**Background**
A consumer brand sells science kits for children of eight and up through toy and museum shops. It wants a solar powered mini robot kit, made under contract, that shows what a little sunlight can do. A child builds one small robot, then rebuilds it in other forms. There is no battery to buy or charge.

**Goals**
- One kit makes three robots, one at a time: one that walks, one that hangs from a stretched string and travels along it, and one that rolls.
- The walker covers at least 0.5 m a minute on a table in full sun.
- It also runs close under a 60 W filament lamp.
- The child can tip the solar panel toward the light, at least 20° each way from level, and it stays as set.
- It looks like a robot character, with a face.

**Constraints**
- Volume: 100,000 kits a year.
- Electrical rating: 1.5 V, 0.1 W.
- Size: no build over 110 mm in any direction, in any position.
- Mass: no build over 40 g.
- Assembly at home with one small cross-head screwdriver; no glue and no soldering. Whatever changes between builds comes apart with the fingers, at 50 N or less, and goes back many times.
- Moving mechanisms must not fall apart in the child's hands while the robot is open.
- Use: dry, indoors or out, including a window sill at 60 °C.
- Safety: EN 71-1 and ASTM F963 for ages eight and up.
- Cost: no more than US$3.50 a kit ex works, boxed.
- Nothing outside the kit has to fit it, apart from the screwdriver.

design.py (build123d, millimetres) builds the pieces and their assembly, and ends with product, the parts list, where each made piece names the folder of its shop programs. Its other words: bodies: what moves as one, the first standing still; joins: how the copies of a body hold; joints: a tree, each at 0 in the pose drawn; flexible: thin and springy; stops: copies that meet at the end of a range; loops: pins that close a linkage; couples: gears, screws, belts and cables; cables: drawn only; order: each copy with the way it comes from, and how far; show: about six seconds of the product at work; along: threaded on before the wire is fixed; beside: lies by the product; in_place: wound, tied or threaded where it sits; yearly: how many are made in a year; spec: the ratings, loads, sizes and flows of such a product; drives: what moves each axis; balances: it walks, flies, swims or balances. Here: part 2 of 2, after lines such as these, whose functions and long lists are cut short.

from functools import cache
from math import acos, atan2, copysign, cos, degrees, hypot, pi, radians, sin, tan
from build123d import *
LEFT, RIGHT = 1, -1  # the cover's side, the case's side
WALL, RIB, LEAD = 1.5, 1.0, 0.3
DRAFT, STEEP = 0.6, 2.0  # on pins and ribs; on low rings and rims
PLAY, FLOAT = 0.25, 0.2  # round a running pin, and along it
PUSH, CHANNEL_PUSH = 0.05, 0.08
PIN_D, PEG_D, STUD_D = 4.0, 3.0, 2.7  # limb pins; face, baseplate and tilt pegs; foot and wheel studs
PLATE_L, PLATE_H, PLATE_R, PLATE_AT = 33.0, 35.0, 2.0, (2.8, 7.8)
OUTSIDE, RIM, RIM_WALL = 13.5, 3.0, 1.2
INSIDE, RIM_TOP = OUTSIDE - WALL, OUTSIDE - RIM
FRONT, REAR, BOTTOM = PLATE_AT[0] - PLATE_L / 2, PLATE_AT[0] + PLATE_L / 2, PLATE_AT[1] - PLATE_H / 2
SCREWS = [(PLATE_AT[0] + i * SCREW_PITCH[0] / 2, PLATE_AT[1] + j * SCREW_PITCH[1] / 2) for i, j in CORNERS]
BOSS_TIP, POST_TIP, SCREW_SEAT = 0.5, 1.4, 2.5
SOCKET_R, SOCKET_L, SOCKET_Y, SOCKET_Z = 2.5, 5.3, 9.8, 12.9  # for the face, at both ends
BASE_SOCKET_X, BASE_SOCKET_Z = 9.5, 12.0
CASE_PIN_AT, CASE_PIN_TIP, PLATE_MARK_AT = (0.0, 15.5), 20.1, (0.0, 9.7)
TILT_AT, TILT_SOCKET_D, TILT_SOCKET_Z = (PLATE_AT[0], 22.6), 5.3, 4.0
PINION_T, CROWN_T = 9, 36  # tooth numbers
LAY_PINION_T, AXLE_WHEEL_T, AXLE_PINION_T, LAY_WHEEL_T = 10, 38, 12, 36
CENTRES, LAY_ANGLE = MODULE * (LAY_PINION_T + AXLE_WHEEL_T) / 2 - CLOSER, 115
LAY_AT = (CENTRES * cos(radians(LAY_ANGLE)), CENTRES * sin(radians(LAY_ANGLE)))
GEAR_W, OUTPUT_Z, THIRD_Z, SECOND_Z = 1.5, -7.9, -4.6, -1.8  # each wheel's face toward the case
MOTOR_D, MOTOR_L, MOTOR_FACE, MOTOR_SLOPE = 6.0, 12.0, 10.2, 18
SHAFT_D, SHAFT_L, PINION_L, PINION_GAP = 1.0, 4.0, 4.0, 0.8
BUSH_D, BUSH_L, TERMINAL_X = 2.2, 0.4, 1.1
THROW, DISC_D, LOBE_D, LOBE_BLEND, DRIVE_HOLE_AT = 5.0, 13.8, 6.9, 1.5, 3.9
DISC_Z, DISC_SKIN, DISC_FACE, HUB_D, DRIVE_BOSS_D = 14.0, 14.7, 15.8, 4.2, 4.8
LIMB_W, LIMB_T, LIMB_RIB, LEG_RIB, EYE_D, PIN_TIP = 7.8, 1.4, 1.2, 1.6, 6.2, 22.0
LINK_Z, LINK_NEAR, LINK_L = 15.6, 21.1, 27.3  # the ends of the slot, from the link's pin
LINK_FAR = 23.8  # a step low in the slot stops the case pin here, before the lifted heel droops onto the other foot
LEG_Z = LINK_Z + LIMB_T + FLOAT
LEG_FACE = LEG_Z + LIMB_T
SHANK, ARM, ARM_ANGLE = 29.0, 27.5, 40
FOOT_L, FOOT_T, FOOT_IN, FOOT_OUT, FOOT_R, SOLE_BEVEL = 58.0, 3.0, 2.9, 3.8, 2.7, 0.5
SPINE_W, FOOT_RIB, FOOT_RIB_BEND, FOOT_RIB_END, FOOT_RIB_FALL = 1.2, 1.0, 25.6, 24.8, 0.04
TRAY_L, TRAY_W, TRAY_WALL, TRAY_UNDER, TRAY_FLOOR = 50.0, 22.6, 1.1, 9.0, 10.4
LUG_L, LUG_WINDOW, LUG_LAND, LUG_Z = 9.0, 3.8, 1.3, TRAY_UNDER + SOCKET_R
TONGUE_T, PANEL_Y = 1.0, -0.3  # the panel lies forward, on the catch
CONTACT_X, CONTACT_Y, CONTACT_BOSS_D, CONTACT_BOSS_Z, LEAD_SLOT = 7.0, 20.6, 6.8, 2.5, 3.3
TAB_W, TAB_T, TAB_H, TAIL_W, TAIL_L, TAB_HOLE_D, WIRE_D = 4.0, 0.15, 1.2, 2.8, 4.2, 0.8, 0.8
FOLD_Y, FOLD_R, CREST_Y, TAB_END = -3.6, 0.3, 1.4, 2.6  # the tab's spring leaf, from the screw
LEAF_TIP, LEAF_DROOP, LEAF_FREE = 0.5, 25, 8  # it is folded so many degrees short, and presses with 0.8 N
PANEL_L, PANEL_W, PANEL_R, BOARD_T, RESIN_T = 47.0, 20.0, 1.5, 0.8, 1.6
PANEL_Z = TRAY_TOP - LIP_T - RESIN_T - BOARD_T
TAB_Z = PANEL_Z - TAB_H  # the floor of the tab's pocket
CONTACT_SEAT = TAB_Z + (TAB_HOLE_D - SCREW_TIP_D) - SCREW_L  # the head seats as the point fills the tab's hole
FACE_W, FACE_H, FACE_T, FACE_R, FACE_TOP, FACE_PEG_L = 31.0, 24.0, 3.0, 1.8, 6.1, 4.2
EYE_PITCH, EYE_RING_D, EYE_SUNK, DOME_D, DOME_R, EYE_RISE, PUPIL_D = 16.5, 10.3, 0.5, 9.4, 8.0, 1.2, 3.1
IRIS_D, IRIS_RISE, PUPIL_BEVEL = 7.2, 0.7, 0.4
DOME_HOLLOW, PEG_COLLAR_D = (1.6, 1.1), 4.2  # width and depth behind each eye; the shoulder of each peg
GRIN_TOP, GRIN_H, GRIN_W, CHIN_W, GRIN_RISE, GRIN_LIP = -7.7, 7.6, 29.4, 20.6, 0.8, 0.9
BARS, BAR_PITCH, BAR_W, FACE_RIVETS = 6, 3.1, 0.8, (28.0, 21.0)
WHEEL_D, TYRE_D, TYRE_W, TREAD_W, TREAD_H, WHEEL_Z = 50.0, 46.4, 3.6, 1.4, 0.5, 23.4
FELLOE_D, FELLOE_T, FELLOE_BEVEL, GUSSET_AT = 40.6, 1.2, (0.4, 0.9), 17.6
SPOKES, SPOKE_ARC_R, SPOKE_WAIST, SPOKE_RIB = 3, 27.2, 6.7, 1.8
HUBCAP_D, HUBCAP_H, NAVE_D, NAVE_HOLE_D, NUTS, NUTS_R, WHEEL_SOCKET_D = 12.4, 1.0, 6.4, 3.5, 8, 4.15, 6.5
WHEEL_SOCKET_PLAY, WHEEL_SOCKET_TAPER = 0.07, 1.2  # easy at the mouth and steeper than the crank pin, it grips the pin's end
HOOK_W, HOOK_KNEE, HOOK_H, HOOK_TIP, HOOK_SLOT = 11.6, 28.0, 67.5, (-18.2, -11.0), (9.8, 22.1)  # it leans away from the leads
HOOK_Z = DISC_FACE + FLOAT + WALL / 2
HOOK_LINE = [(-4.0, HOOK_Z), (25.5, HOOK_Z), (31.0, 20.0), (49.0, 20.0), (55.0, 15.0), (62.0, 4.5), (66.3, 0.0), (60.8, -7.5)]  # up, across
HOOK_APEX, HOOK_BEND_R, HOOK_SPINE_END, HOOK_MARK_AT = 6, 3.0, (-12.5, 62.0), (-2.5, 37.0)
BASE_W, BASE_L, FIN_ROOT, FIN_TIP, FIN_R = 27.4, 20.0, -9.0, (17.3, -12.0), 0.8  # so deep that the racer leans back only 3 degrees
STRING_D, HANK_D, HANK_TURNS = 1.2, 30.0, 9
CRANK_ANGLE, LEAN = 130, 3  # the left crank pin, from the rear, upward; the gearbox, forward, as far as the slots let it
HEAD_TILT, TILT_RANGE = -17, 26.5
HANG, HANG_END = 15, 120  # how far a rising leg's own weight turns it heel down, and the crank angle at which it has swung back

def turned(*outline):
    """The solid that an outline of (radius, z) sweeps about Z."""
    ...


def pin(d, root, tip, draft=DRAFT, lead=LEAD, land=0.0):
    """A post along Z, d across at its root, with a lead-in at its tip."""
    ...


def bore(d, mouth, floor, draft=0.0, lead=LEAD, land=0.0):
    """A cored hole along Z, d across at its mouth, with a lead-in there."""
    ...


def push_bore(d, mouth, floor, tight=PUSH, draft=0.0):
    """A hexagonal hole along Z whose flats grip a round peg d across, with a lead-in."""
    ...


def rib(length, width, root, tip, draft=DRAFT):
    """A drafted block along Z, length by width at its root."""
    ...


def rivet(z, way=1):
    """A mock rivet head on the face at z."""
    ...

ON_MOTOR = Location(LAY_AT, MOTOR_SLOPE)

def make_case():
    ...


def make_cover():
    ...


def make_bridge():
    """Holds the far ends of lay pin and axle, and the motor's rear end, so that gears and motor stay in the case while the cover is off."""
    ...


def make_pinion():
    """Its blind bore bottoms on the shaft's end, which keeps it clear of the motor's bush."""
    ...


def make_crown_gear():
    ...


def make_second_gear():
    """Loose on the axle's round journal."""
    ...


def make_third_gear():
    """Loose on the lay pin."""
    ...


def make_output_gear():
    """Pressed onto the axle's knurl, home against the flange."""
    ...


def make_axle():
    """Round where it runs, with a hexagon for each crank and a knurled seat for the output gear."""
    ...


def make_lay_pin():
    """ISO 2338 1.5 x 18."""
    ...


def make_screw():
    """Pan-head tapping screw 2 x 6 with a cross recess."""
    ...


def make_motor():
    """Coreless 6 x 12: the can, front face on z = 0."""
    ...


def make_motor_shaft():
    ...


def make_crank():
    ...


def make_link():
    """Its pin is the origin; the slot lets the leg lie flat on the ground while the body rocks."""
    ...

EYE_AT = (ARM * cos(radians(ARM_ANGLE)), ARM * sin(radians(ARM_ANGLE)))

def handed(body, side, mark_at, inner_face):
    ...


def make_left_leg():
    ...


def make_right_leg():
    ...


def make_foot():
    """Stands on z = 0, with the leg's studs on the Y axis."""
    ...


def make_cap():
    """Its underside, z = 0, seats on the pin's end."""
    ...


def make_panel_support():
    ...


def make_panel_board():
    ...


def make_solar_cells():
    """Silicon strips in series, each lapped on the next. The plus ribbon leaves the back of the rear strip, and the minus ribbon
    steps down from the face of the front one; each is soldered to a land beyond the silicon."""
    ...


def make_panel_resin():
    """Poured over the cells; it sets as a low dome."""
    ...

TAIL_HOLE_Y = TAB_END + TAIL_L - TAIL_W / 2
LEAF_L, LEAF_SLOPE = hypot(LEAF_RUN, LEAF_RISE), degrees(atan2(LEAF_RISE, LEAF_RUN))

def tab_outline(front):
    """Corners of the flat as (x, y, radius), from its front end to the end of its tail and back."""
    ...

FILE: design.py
@cache
def make_lead_tab():
    """Its front end is folded back over it as a leaf, which the panel rides onto and presses down. Drawn as fitted."""
    r = FOLD_R + TAB_T / 2
    with BuildPart() as tab:
        with BuildSketch(Plane.YZ):
            with BuildLine():
                base = Line((TAB_END + TAIL_L, TAB_T / 2), (FOLD_Y, TAB_T / 2))
                fold = JernArc(base @ 1, base % 1, r, LEAF_SLOPE - 180)
                leaf = PolarLine(fold @ 1, LEAF_L, LEAF_SLOPE)
                crest = JernArc(leaf @ 1, leaf % 1, r, -LEAF_SLOPE - LEAF_DROOP)
                PolarLine(crest @ 1, LEAF_TIP, -LEAF_DROOP)
            trace(line_width=TAB_T)
        extrude(amount=TAB_W / 2, both=True)
        with BuildSketch() as blank:
            corners = tab_outline(FOLD_Y - TAB_H)
            Polygon(*[(x, y) for x, y, _ in corners], align=None)
            for x, y, radius in corners:
                fillet(blank.vertices().sort_by_distance((x, y, 0))[0], radius)
        extrude(amount=2 * TAB_H, mode=Mode.INTERSECT)
        with Locations((0, 0), (0, TAIL_HOLE_Y)):  # the screw's point pins the tab by one, and the lead is soldered through the other
            Cylinder(TAB_HOLE_D / 2, 2 * TAB_T, mode=Mode.SUBTRACT)
    return tab.part


@cache
def make_face_plate():
    middle, back = FACE_TOP - FACE_H / 2, FACE_T - WALL
    with BuildPart() as face:
        with BuildSketch():
            with Locations((0, middle)):
                RectangleRounded(FACE_W, FACE_H, FACE_R)
        extrude(amount=FACE_T)
        fillet(face.edges().group_by(Axis.Z)[-1], 0.35)
        with BuildSketch():
            with Locations((0, middle)):
                RectangleRounded(FACE_W - 2 * RIM_WALL, FACE_H - 2 * RIM_WALL, FACE_R - RIM_WALL)
        extrude(amount=back, mode=Mode.SUBTRACT)

        # Each eye is a low dome on a cone in a sunk ring, with a bevelled hole for its pupil
        foot, pupil, sunk = DOME_D / 2, PUPIL_D / 2, FACE_T - EYE_SUNK
        with BuildPart(mode=Mode.PRIVATE) as dome:
            with BuildSketch(Plane.XZ):
                with BuildLine():
                    Polyline((pupil, FACE_T + EYE_RISE), (0, FACE_T + EYE_RISE), (0, sunk), (foot, sunk), (IRIS_D / 2, FACE_T + IRIS_RISE))
                    RadiusArc((pupil, FACE_T + EYE_RISE), (IRIS_D / 2, FACE_T + IRIS_RISE), DOME_R)
                make_face()
            revolve(axis=Axis.Z)
        with Locations((EYE_PITCH / 2, 0), (-EYE_PITCH / 2, 0)):
            add(bore(EYE_RING_D, FACE_T, sunk, lead=0.15), mode=Mode.SUBTRACT)
            add(dome.part)
            add(turned((0, back), (pupil + DOME_HOLLOW[0], back), (pupil, back + DOME_HOLLOW[1]), (pupil, FACE_T + EYE_RISE), (0, FACE_T + EYE_RISE)), mode=Mode.SUBTRACT)
            add(pin(PUPIL_D + 2 * PUPIL_BEVEL, FACE_T + EYE_RISE, FACE_T + IRIS_RISE, draft=45, lead=0), mode=Mode.SUBTRACT)

        # The grin and its bars
        chin = GRIN_TOP - GRIN_H
        with BuildSketch(Plane.XY.offset(FACE_T)) as grin:
            Polygon((-GRIN_W / 2, GRIN_TOP), (-CHIN_W / 2, chin), (CHIN_W / 2, chin), (GRIN_W / 2, GRIN_TOP), align=None)
            mouth = offset(amount=-GRIN_LIP, kind=Kind.INTERSECTION, mode=Mode.PRIVATE)
            fillet(grin.vertices(), GRIN_LIP)
            add(mouth, mode=Mode.SUBTRACT)
        extrude(amount=GRIN_RISE)
        with Locations((0, GRIN_TOP - GRIN_H / 2)), GridLocations(BAR_PITCH, 0, BARS, 1):
            add(rib(BAR_W, GRIN_H - 1, FACE_T, FACE_T + GRIN_RISE - 0.1, draft=5))
        with Locations((0, middle)), GridLocations(*FACE_RIVETS, 2, 2):
            add(rivet(FACE_T))
        with Locations((SOCKET_Z, 0), (-SOCKET_Z, 0)):
            add(pin(PEG_COLLAR_D, back, 0, STEEP, lead=0))
            add(pin(PEG_D + CHANNEL_PUSH, 0, -FACE_PEG_L, draft=0))
    return face.part


@cache
def make_wheel():
    """Drawn where it sits on the left crank: a socket for the crank pin and a stud for the disc's hole."""
    r, tyre, top = WHEEL_D / 2, TYRE_D / 2, WHEEL_Z + WALL
    with BuildPart() as wheel:
        shoulder = r - TREAD_H
        half = [(tyre, TYRE_W / 2), (shoulder - 0.4, TYRE_W / 2), (shoulder, TYRE_W / 2 - 0.4), (shoulder, TREAD_W / 2), (r, (TREAD_W - TREAD_H) / 2)]
        add(turned(*[(x, WHEEL_Z + z) for x, z in half], *[(x, WHEEL_Z - z) for x, z in reversed(half)]))
        with BuildSketch(Plane.XY.offset(WHEEL_Z)):
            Circle(tyre)
            with BuildSketch(mode=Mode.SUBTRACT):
                Circle(FELLOE_D / 2)
                RegularPolygon(GUSSET_AT, SPOKES, major_radius=False, rotation=180 / SPOKES, mode=Mode.INTERSECT)
        extrude(amount=-FELLOE_T)
        with BuildSketch(Plane.XY.offset(WHEEL_Z)):
            Circle(FELLOE_D / 2 + 0.5)
            with PolarLocations(SPOKE_ARC_R + SPOKE_WAIST, SPOKES, 180 / SPOKES):
                Circle(SPOKE_ARC_R, mode=Mode.SUBTRACT)
        extrude(amount=WALL)
        with BuildSketch(Plane.XY.offset(WHEEL_Z)):  # a rib behind each edge of the spokes
            with PolarLocations(SPOKE_ARC_R + SPOKE_WAIST, SPOKES, 180 / SPOKES):
                Circle(SPOKE_ARC_R + RIB)
                Circle(SPOKE_ARC_R, mode=Mode.SUBTRACT)
            Circle(FELLOE_D / 2 - 1, mode=Mode.INTERSECT)
        extrude(amount=-SPOKE_RIB)
        add(turned((FELLOE_D / 2, WHEEL_Z), (tyre, WHEEL_Z), (tyre, WHEEL_Z + FELLOE_BEVEL[1]), (FELLOE_D / 2, WHEEL_Z + FELLOE_BEVEL[0])))

        # Hub cap with a ring of mock nuts
        floor, nave = top + 0.2, top + HUBCAP_H - 0.2
        add(pin(HUBCAP_D, top, top + HUBCAP_H))
        add(bore(HUBCAP_D - 2 * SPINE_W, top + HUBCAP_H, floor, lead=0), mode=Mode.SUBTRACT)
        add(pin(NAVE_D, top, nave))
        add(bore(NAVE_HOLE_D, nave, top, lead=0), mode=Mode.SUBTRACT)
        with PolarLocations(NUTS_R, NUTS):
            add(rivet(floor))
        with Locations((THROW, 0)):
            add(pin(WHEEL_SOCKET_D, WHEEL_Z, DISC_FACE, lead=0.2))
            add(push_bore(PIN_D, DISC_FACE, PIN_TIP + 0.5, -WHEEL_SOCKET_PLAY, WHEEL_SOCKET_TAPER), mode=Mode.SUBTRACT)
        with Locations((-DRIVE_HOLE_AT, 0)):
            add(pin(STUD_D + 0.5, WHEEL_Z, DISC_FACE, lead=0))
            add(pin(STUD_D, DISC_FACE, DISC_Z, draft=0))
    return wheel.part


def hook_band(line, thickness):
    """The arm as seen from the front, run out along X."""
    with BuildPart() as band:
        with BuildSketch(Plane.YZ):
            with BuildLine():
                FilletPolyline(*line[:HOOK_APEX + 1], radius=HOOK_BEND_R)
                if line[HOOK_APEX + 1:]:
                    Polyline(*line[HOOK_APEX:])
                offset(amount=thickness / 2)
            make_face()
        extrude(amount=HOOK_H / 2, both=True)
    return band.part


@cache
def hook_body():
    """The eye, on the crank pin, is the origin; the slot rides on the case pin and the bent tip on the string.
    The arm stays outside the head's lugs until it is above them at every tilt."""
    edge, slot_at, slot_l = HOOK_W / 2, (0, sum(HOOK_SLOT) / 2), HOOK_SLOT[1] - HOOK_SLOT[0]
    low = edge - EYE_D / 2 - FLOAT
    with BuildPart() as spine:
        with BuildSketch():
            with BuildLine():
                Polyline((0, 0), (0, HOOK_KNEE), HOOK_SPINE_END)
                offset(amount=SPINE_W / 2)
            make_face()
        extrude(amount=HOOK_H / 2, dir=(0, 0, 1))
        add(hook_band([(y, z + LIMB_RIB) for y, z in HOOK_LINE[:HOOK_APEX]], WALL), mode=Mode.INTERSECT)
    with BuildPart() as hook:
        with BuildSketch():
            with BuildLine():
                Polyline((edge, low), (edge, HOOK_KNEE), (HOOK_TIP[1], HOOK_H), (HOOK_TIP[0], HOOK_H), (-edge, HOOK_KNEE), (-edge, low))
                ThreePointArc((-edge, low), (0, low - edge), (edge, low))
            make_face()
        extrude(amount=HOOK_H / 2, both=True)
        add(hook_band(HOOK_LINE, WALL), mode=Mode.INTERSECT)
        add(spine.part)
        add(pin(EYE_D, HOOK_Z, PIN_TIP - FLOAT, lead=0))
        with BuildSketch(Plane.XY.offset(HOOK_Z)):
            with Locations(slot_at):
                SlotCenterToCenter(slot_l, EYE_D, rotation=90)
        extrude(amount=CASE_PIN_TIP - FLOAT - HOOK_Z)
        with BuildSketch():
            with Locations(slot_at):
                SlotCenterToCenter(slot_l, PIN_D + PLAY, rotation=90)
        extrude(amount=PIN_TIP, mode=Mode.SUBTRACT)
        add(bore(PIN_D + PLAY, HOOK_Z - WALL / 2, PIN_TIP, DRAFT), mode=Mode.SUBTRACT)
    return hook.part


HOOK_MARK = (HOOK_MARK_AT, HOOK_LINE[2][1] - WALL / 2)


def make_left_hook():
    return handed(hook_body(), LEFT, *HOOK_MARK)


def make_right_hook():
    return handed(hook_body(), RIGHT, *HOOK_MARK)


def fin_taper():
    return rib(WALL, 4 * BASE_L, 0, FIN_TIP[1] - FLOAT, draft=1)


@cache
def make_baseplate():
    """The racer's skid: X across, Y to the rear, its underside on z = 0."""
    with BuildPart() as fin:
        with BuildSketch(Plane.YZ) as blade:
            Polygon((FIN_ROOT, 0), FIN_TIP, (BASE_L / 2, 0), align=None)
            fillet(blade.vertices().sort_by(Axis.X)[-1], FIN_R)
        extrude(amount=WALL, both=True)
        add(fin_taper(), mode=Mode.INTERSECT)
    with BuildPart() as plate:
        with BuildSketch():
            RectangleRounded(BASE_W, BASE_L, PLATE_R)
        extrude(amount=RIM, taper=DRAFT)
        with BuildSketch(Plane.XY.offset(RIM)):
            RectangleRounded(BASE_W - 2 * RIM_WALL, BASE_L - 2 * RIM_WALL, PLATE_R - RIM_WALL)
        extrude(amount=WALL - RIM, taper=DRAFT, mode=Mode.SUBTRACT)
        with Locations((BASE_SOCKET_Z, 0), (-BASE_SOCKET_Z, 0)):
            add(pin(PEG_D + CHANNEL_PUSH, WALL, RIM + FACE_PEG_L, draft=0))
        add(fin.part)
    return plate.part


def make_string():
    """The climber's string, coiled flat."""
    step = 0.55 * STRING_D
    with BuildPart() as hank:
        with BuildLine() as coil:
            for k in range(2 * HANK_TURNS):
                CenterArc((k % 2 * -step, 0), HANK_D / 2 - k * step, 180 * k, 180)
        with BuildSketch(Plane.XZ):
            with Locations((HANK_D / 2, 0)):
                Circle(STRING_D / 2)
        sweep(path=coil.line)
    return hank.part


def crank_pin(side, crank=CRANK_ANGLE):
    return Vector(side * THROW * cos(radians(crank)), side * THROW * sin(radians(crank)))


def leg_angle(side, crank=CRANK_ANGLE):
    """How far a leg is turned against the gearbox: it stands upright and rises heel down, unless an end of its link's slot meets the case pin."""
    span = Vector(CASE_PIN_AT) - crank_pin(side, crank)
    near, far = (degrees(atan2(span.Y, span.X) - acos((span.length ** 2 + ARM ** 2 - reach ** 2) / (2 * span.length * ARM))) - ARM_ANGLE
                 for reach in (LINK_NEAR, LINK_FAR))
    rising = (crank + 90 - 90 * side) % 360 < HANG_END
    return max(far, min(near, -LEAN - HANG * rising))


def meshed(driven_at, driven_angle, driven_teeth, driver_teeth):
    """The angle of a driver that lies at driven_at degrees from the gear it drives, with its tooth in a gap."""
    return driven_at + 180 + (180 - (driven_angle - driven_at) * driven_teeth) / driver_teeth


def lying(piece, x, y, turn):
    """The piece turned, and set down on the floor."""
    box = (turn * piece).bounding_box()
    return Pos(x - box.center().X, y - box.center().Y, -box.min.Z) * turn * piece


SIDE_VIEW, FLIP = Location(Plane.YZ), {LEFT: Location(), RIGHT: Rot(X=180)}
HIP = {side: Location(crank_pin(side), leg_angle(side)) for side in (LEFT, RIGHT)}
GEARBOX = Pos(Z=SHANK + FOOT_T) * SIDE_VIEW * HIP[RIGHT].inverse()
HEAD = GEARBOX * Location(TILT_AT, HEAD_TILT) * SIDE_VIEW.inverse()
LAY = GEARBOX * Pos(*LAY_AT)
MOTOR = GEARBOX * ON_MOTOR * Pos(X=MOTOR_FACE) * Rot(Y=-90)
LEG = {side: GEARBOX * HIP[side] for side in HIP}
EYE = {side: (HIP[side] * Pos(*EYE_AT)).position for side in HIP}
LINK = {side: GEARBOX * Location(EYE[side], degrees(atan2(EYE[side].Y - CASE_PIN_AT[1], EYE[side].X - CASE_PIN_AT[0]))) * FLIP[side] for side in HIP}
CRANK = {side: GEARBOX * Rot(Z=CRANK_ANGLE + 90 - 90 * side) * FLIP[side] for side in HIP}
FOOT = {side: LEG[side] * SIDE_VIEW.inverse() * Pos(side * LEG_FACE, 0, -SHANK - FOOT_T) * Rot(Z=90 - 90 * side) for side in HIP}
THIRD_ANGLE = meshed(LAY_ANGLE, CRANK_ANGLE, AXLE_WHEEL_T, LAY_PINION_T)
SECOND_ANGLE = meshed(LAY_ANGLE + 180, THIRD_ANGLE, LAY_WHEEL_T, AXLE_PINION_T)
CROWN_ANGLE = meshed(LAY_ANGLE, SECOND_ANGLE, AXLE_WHEEL_T, LAY_PINION_T)
PINION_ANGLE = (180 + (CROWN_ANGLE - MOTOR_SLOPE) * CROWN_T) / PINION_T

WHEELS_AT, HOOKS_X, HOOKS_Y = (56, 22), 77, {LEFT: -23, RIGHT: 21}
BASEPLATE_AT, STRING_AT, CAPS_AT = (57, -22), (-75, 32), [(80, -29), (80, -41)]
CAP_REST, WHEEL_REST, BASEPLATE_REST = Rot(22.5, 90.6, 0), Rot(15.2, 7.7, 0), Rot(23.65, 0, 0)
HOOK_REST = {LEFT: Rot(8.9, -96.7, 0), RIGHT: Rot(8.9, -83.3, 0)}

if __name__ == "__main__":
    cap, screw, tab, wheel = make_cap(), make_screw(), make_lead_tab(), make_wheel()
    assembly = Compound(children=[
        GEARBOX * make_case(),  # Case-1
        GEARBOX * make_cover(),  # Cover-1
        GEARBOX * make_bridge(),  # Gear bridge-1
        LAY * Pos(Z=-INSIDE) * make_lay_pin(),  # Lay pin-1
        MOTOR * make_motor(),  # Motor-1
        MOTOR * make_motor_shaft(),  # Motor shaft-1
        MOTOR * Location((0, 0, PINION_GAP), PINION_ANGLE) * make_pinion(),  # Pinion-1
        LAY * Rot(Z=CROWN_ANGLE) * make_crown_gear(),  # Crown gear-1
        GEARBOX * Rot(Z=SECOND_ANGLE) * make_second_gear(),  # Second gear-1
        LAY * Rot(Z=THIRD_ANGLE) * make_third_gear(),  # Third gear-1
        CRANK[LEFT] * make_output_gear(),  # Output gear-1
        CRANK[LEFT] * Rot(Z=30) * make_axle(),  # Axle-1
        *[GEARBOX * Pos(x, y, SCREW_SEAT) * screw for x, y in SCREWS],  # Screw
        HEAD * make_panel_support(),  # Panel support-1
        HEAD * Pos(0, PANEL_Y, PANEL_Z) * make_panel_board(),  # Panel board-1
        HEAD * Pos(0, PANEL_Y, PANEL_Z + BOARD_T) * make_solar_cells(),  # Solar cells-1
        HEAD * Pos(0, PANEL_Y, PANEL_Z + BOARD_T) * make_panel_resin(),  # Panel resin-1
        *[HEAD * Pos(side * CONTACT_X, CONTACT_Y, TAB_Z) * tab for side in HIP],  # Lead tab
        *[HEAD * Pos(side * CONTACT_X, CONTACT_Y, CONTACT_SEAT) * Rot(X=180) * screw for side in HIP],  # Screw
        HEAD * Pos(0, -TRAY_L / 2, LUG_Z) * Rot(X=90) * make_face_plate(),  # Face-1
        *[CRANK[side] * make_crank() for side in HIP],  # Crank
        *[LINK[side] * make_link() for side in HIP],  # Link
        LEG[LEFT] * make_left_leg(),  # Left leg-1
        LEG[RIGHT] * make_right_leg(),  # Right leg-1
        *[FOOT[side] * make_foot() for side in HIP],  # Foot
        *[GEARBOX * Pos(*CASE_PIN_AT) * FLIP[side] * Pos(Z=CASE_PIN_TIP) * cap for side in HIP],  # Cap
        *[CRANK[side] * Pos(THROW, 0, PIN_TIP) * cap for side in HIP],  # Cap
        *[LINK[side] * Pos(Z=PIN_TIP) * cap for side in HIP],  # Cap
        *[lying(cap, *at, CAP_REST) for at in CAPS_AT],  # Cap
        *[lying(wheel, side * WHEELS_AT[0], side * WHEELS_AT[1], WHEEL_REST) for side in HIP],  # Wheel
        lying(make_left_hook(), -HOOKS_X, HOOKS_Y[LEFT], HOOK_REST[LEFT]),  # Left hook-1
        lying(make_right_hook(), HOOKS_X, HOOKS_Y[RIGHT], HOOK_REST[RIGHT]),  # Right hook-1
        lying(make_baseplate(), *BASEPLATE_AT, BASEPLATE_REST),  # Baseplate-1
        lying(make_string(), *STRING_AT, Rot()),  # String-1
    ])


def spot(place, x=0.0, y=0.0, z=0.0):
    return list((place * Pos(x, y, z)).position)


def heading(place, x=0.0, y=0.0, z=0.0):
    return list((place * Pos(x, y, z)).position - place.position)


def moulded(folder, finish, material="ABS"):
    return {"folder": folder, "material": material, "finish": finish}


def hinge(name, on, moves, at, axis=(1, 0, 0), **more):
    return {"name": name, "type": "hinge", "on": on, "moves": moves, "at": at, "axis": list(axis), **more}


def stride(turn):
    """The joints' values when the cranks have turned so far."""
    hips = {name: leg_angle(side, CRANK_ANGLE + turn) - leg_angle(side) - turn for name, side in (("left hip", LEFT), ("right hip", RIGHT))}
    return {"crank": turn, **hips}


def wire(side, finish):
    """From the motor's end, in a loop that lets the head tilt, to a tab."""
    return {"d": WIRE_D, "finish": finish, "through": [
        ["gearbox", spot(MOTOR, side * TERMINAL_X, 0, -MOTOR_L), heading(MOTOR, z=-1)],
        ["gearbox", spot(GEARBOX, REAR + 10, 12, side * 3), heading(GEARBOX, 1, -0.5, side * 0.2)],
        ["head", spot(HEAD, side * 6, TRAY_L / 2 + 12, PANEL_Z - 5), heading(HEAD, z=1)],
        ["head", spot(HEAD, side * CONTACT_X, CONTACT_Y + TAIL_HOLE_Y, TAB_Z + TAB_T + WIRE_D / 2), heading(HEAD, y=-1)]]}


WHITE, GREY, NATURAL, ACETAL = "#e9e7dd plastic", "#70787a plastic", "#f4f4f4 plastic", "acetal (POM)"
MOTOR_NAME = "coreless DC motor 6 x 12, 1.5 V 25 mA 7000 rpm, with two leads"
STAGES = [AXLE_WHEEL_T / LAY_PINION_T, LAY_WHEEL_T / AXLE_PINION_T, AXLE_WHEEL_T / LAY_PINION_T, CROWN_T / PINION_T]
RATIO = STAGES[0] * STAGES[1] * STAGES[2] * STAGES[3]  # 173 to 1
MOTOR_RPM, MOTOR_RATED, MOTOR_STALL, EFFICIENCY = 7000, 0.000034, 0.000115, 0.65  # N m on the panel's current
SPARES = ["Wheel-1", "Wheel-2", "Baseplate-1", "Left hook-1", "Right hook-1", "String-1", "Cap-7", "Cap-8"]  # the kit's other two builds
FROM_LEFT, FROM_RIGHT = [1, 0, 0], [-1, 0, 0]

product = {
    "name": "3-in-1 mini solar robot",
    "yearly": 100000,
    "pieces": {
        "Case": moulded("case", WHITE),
        "Cover": moulded("cover", WHITE),
        "Gear bridge": moulded("gear_bridge", WHITE),
        "Pinion": moulded("pinion", NATURAL, ACETAL),
        "Crown gear": moulded("crown_gear", NATURAL, ACETAL),
        "Second gear": moulded("second_gear", NATURAL, ACETAL),
        "Third gear": moulded("third_gear", NATURAL, ACETAL),
        "Output gear": moulded("output_gear", NATURAL, ACETAL),
        "Axle": {"folder": "axle", "material": "cold-heading steel C10C", "finish": "nickel"},
        "Lay pin": {"bought": "ISO2338 1.5x18"},
        "Screw": {"bought": "TAPPING 2x6"},
        "Motor": {"bought": MOTOR_NAME, "material": "steel", "finish": "nickel", "grams": 1.5},
        "Motor shaft": {"bought": MOTOR_NAME, "material": "steel", "finish": "steel", "grams": 0.1},
        "Panel support": moulded("panel_support", WHITE),
        "Panel board": {"folder": "panel_board", "material": "FR4", "finish": "black plastic"},
        "Solar cells": {"bought": "solar cell string with end ribbons, 3 silicon strips, 1.5 V 75 mA", "material": "silicon", "finish": "#1c1f5e plastic", "grams": 0.35},
        "Panel resin": {"bought": "clear epoxy potting resin", "material": "epoxy resin", "finish": "#2a2f78 clear", "grams": 1.2},
        "Lead tab": {"folder": "lead_tab", "material": "phosphor bronze", "finish": "tin", "flexible": True},
        "Face": moulded("face", WHITE),
        "Crank": moulded("crank", GREY),
        "Link": moulded("link", GREY),
        "Left leg": moulded("left_leg", GREY),
        "Right leg": moulded("right_leg", GREY),
        "Foot": moulded("foot", GREY),
        "Cap": moulded("cap", GREY),
        "Wheel": moulded("wheel", WHITE),
        "Left hook": moulded("left_hook", WHITE),
        "Right hook": moulded("right_hook", WHITE),
        "Baseplate": moulded("baseplate", WHITE),
        "String": {"bought": "braided polyester string 1.2 x 500", "material": "polyester string", "finish": "white cloth", "grams": 0.6},
    },
    "bodies": {
        "gearbox": ["Case-1", "Cover-1", "Gear bridge-1", "Lay pin-1", "Motor-1", "Cap-1", "Cap-2"],
        "rotor": ["Motor shaft-1", "Pinion-1"],
        "crown gear": ["Crown gear-1"],
        "second gear": ["Second gear-1"],
        "third gear": ["Third gear-1"],
        "crankshaft": ["Axle-1", "Output gear-1", "Crank-1", "Crank-2", "Cap-3", "Cap-4"],
        "left leg": ["Left leg-1", "Foot-1"],
        "right leg": ["Right leg-1", "Foot-2"],
        "left link": ["Link-1", "Cap-5"],
        "right link": ["Link-2", "Cap-6"],
        "head": ["Panel support-1", "Panel board-1", "Solar cells-1", "Panel resin-1", "Lead tab-1", "Lead tab-2", "Screw-5", "Screw-6", "Face-1"],
    },
    "joins": [
        ["Lay pin-1", "Case-1", "press"], ["Gear bridge-1", "Case-1", "press"], ["Lay pin-1", "Gear bridge-1", "press"],
        ["Pinion-1", "Motor shaft-1", "press"], ["Output gear-1", "Axle-1", "press"],
        ["Crank-1", "Axle-1", "press"], ["Crank-2", "Axle-1", "press"],
        ["Foot-1", "Left leg-1", "press"], ["Foot-2", "Right leg-1", "press"],
        ["Cap-1", "Cover-1", "press"], ["Cap-2", "Case-1", "press"], ["Cap-3", "Crank-1", "press"],
        ["Cap-4", "Crank-2", "press"], ["Cap-5", "Link-1", "press"], ["Cap-6", "Link-2", "press"],
        ["Solar cells-1", "Panel board-1", "solder"],
        ["Panel resin-1", "Panel board-1", "glue"],  # no glue of its own: the resin is poured on, and bonds as it cures
        ["Panel board-1", "Panel support-1", "snap"], ["Face-1", "Panel support-1", "press"],
    ],  # The motor needs no join: the four screws pinch it between the case's cradle and the cover's rib.
    "joints": [
        hinge("crank", "gearbox", "crankshaft", spot(GEARBOX)),
        hinge("third gear", "gearbox", "third gear", spot(LAY, z=THIRD_Z)),
        hinge("second gear", "gearbox", "second gear", spot(GEARBOX, z=SECOND_Z)),
        hinge("crown gear", "gearbox", "crown gear", spot(LAY)),
        hinge("rotor", "gearbox", "rotor", spot(MOTOR), heading(MOTOR, z=1)),
        hinge("left hip", "crankshaft", "left leg", spot(LEG[LEFT], z=LEG_FACE)),
        hinge("right hip", "crankshaft", "right leg", spot(LEG[RIGHT], z=-LEG_FACE)),
        hinge("left link", "left leg", "left link", spot(LINK[LEFT], z=LEG_FACE)),
        hinge("right link", "right leg", "right link", spot(LINK[RIGHT], z=LEG_FACE)),
        # The cover's jaws grip the other peg just as the case's do, and the cover stops the tilt too
        hinge("head tilt", "gearbox", "head", spot(HEAD), range=[-TILT_RANGE - HEAD_TILT, TILT_RANGE - HEAD_TILT], holds_by=["Panel support-1", "Case-1"]),
    ],
    "stops": [{"joint": "head tilt", "at": end * TILT_RANGE - HEAD_TILT, "between": ["Panel support-1", "Case-1"]} for end in (-1, 1)],
    "loops": [{"between": [link, "gearbox"], "type": "slot", "at": spot(GEARBOX, *CASE_PIN_AT, side * LEG_Z), "axis": [1, 0, 0], "along": heading(LINK[side], 1)}
              for link, side in (("left link", LEFT), ("right link", RIGHT))],
    "couples": [
        {"follows": "third gear", "drive": "crank", "ratio": -STAGES[0], "between": ["Third gear-1", "Output gear-1"]},
        {"follows": "second gear", "drive": "third gear", "ratio": -STAGES[1], "between": ["Second gear-1", "Third gear-1"]},
        {"follows": "crown gear", "drive": "second gear", "ratio": -STAGES[2], "between": ["Crown gear-1", "Second gear-1"]},
        {"follows": "rotor", "drive": "crown gear", "ratio": STAGES[3], "between": ["Pinion-1", "Crown gear-1"]},
    ],
    "drives": [{"joint": "crank", "by": ["Motor-1", "Motor shaft-1"], "rated": MOTOR_RATED * RATIO * EFFICIENCY,
                "peak": MOTOR_STALL * RATIO * EFFICIENCY, "speed": 6 * MOTOR_RPM / RATIO, "brake": False}],
    "balances": True,  # it walks, with no control: it stands on either foot alone, with or without light
    "spec": {"size": [60, 60, 80], "grams": 30, "volts": 1.5, "watts": 0.1},
    "beside": SPARES,
    # One rail: the panel, 1.5 V and 75 mA in full sun. Plus pad, tab, red lead, motor (1.5 V, 25 mA), blue lead, tab, minus pad.
    # There is no switch, driver, sensor or fuse: shade stops it, and a stalled motor takes no more than the panel's 75 mA.
    # The leads come with the motor, and each is soldered through its tab before the motor goes in
    "cables": [wire(LEFT, "red plastic"), wire(RIGHT, "blue plastic")],
    "order": [
        {"put": ["Case-1"]},
        {"put": ["Lay pin-1"], "from": FROM_LEFT, "travel": 25},
        {"group": "axle", "steps": [{"put": ["Axle-1"]}, {"put": ["Output gear-1"], "from": FROM_RIGHT, "travel": 12}]},
        {"put": ["@axle"], "from": FROM_LEFT, "travel": 25},
        {"put": ["Third gear-1"], "from": FROM_LEFT, "travel": 25},
        {"put": ["Second gear-1"], "from": FROM_LEFT, "travel": 25},
        {"put": ["Crown gear-1"], "from": FROM_LEFT, "travel": 20},
        {"group": "motor", "steps": [{"put": ["Motor-1", "Motor shaft-1"]}, {"put": ["Pinion-1"], "from": heading(MOTOR, z=1), "travel": 8}]},
        {"put": ["@motor"], "from": heading(MOTOR, z=-1), "travel": 25},
        {"put": ["Gear bridge-1"], "from": FROM_LEFT, "travel": 15},
        {"put": ["Panel support-1"], "from": FROM_LEFT, "travel": 35},
        {"put": ["Cover-1"], "from": FROM_LEFT, "travel": 20},
        {"put": ["Screw-1", "Screw-2", "Screw-3", "Screw-4"], "from": FROM_LEFT, "travel": 20},
        {"put": ["Lead tab-1", "Lead tab-2"], "from": heading(HEAD, z=1), "travel": 8},
        {"group": "panel", "steps": [{"put": ["Panel board-1"]}, {"put": ["Solar cells-1"], "from": heading(HEAD, z=1), "travel": 5},
                                     {"put": ["Panel resin-1"], "in_place": "poured"}]},
        {"put": ["@panel"], "from": heading(HEAD, y=-1), "travel": 52},
        {"put": ["Screw-5", "Screw-6"], "from": heading(HEAD, z=-1), "travel": 12},
        {"put": ["Crank-1"], "from": FROM_LEFT, "travel": 12},
        {"put": ["Crank-2"], "from": FROM_RIGHT, "travel": 12},
        {"put": ["Link-1"], "from": FROM_LEFT, "travel": 10},
        {"put": ["Link-2"], "from": FROM_RIGHT, "travel": 10},
        {"group": "right leg", "steps": [{"put": ["Right leg-1"]}, {"put": ["Foot-2"], "from": heading(FOOT[RIGHT], z=-1), "travel": 8}]},
        {"put": ["@right leg"], "from": FROM_RIGHT, "travel": 35},
        {"group": "left leg", "steps": [{"put": ["Left leg-1"]}, {"put": ["Foot-1"], "from": heading(FOOT[LEFT], z=-1), "travel": 8}]},
        {"put": ["@left leg"], "from": FROM_LEFT, "travel": 35},
        {"put": ["Cap-1", "Cap-3", "Cap-5"], "from": FROM_LEFT, "travel": 10},
        {"put": ["Cap-2", "Cap-4", "Cap-6"], "from": FROM_RIGHT, "travel": 10},
        {"put": ["Face-1"], "from": heading(HEAD, y=-1), "travel": 10},
        {"put": SPARES, "from": [0, 0, 1], "travel": 20},
    ],
    "show": [{"move": {"head tilt": 35}, "seconds": 1}, {"move": {"head tilt": 10}, "seconds": 0.6}, *[{"move": stride(turn), "seconds": 0.12, "steady": True} for turn in range(20, 721, 20)]],
}
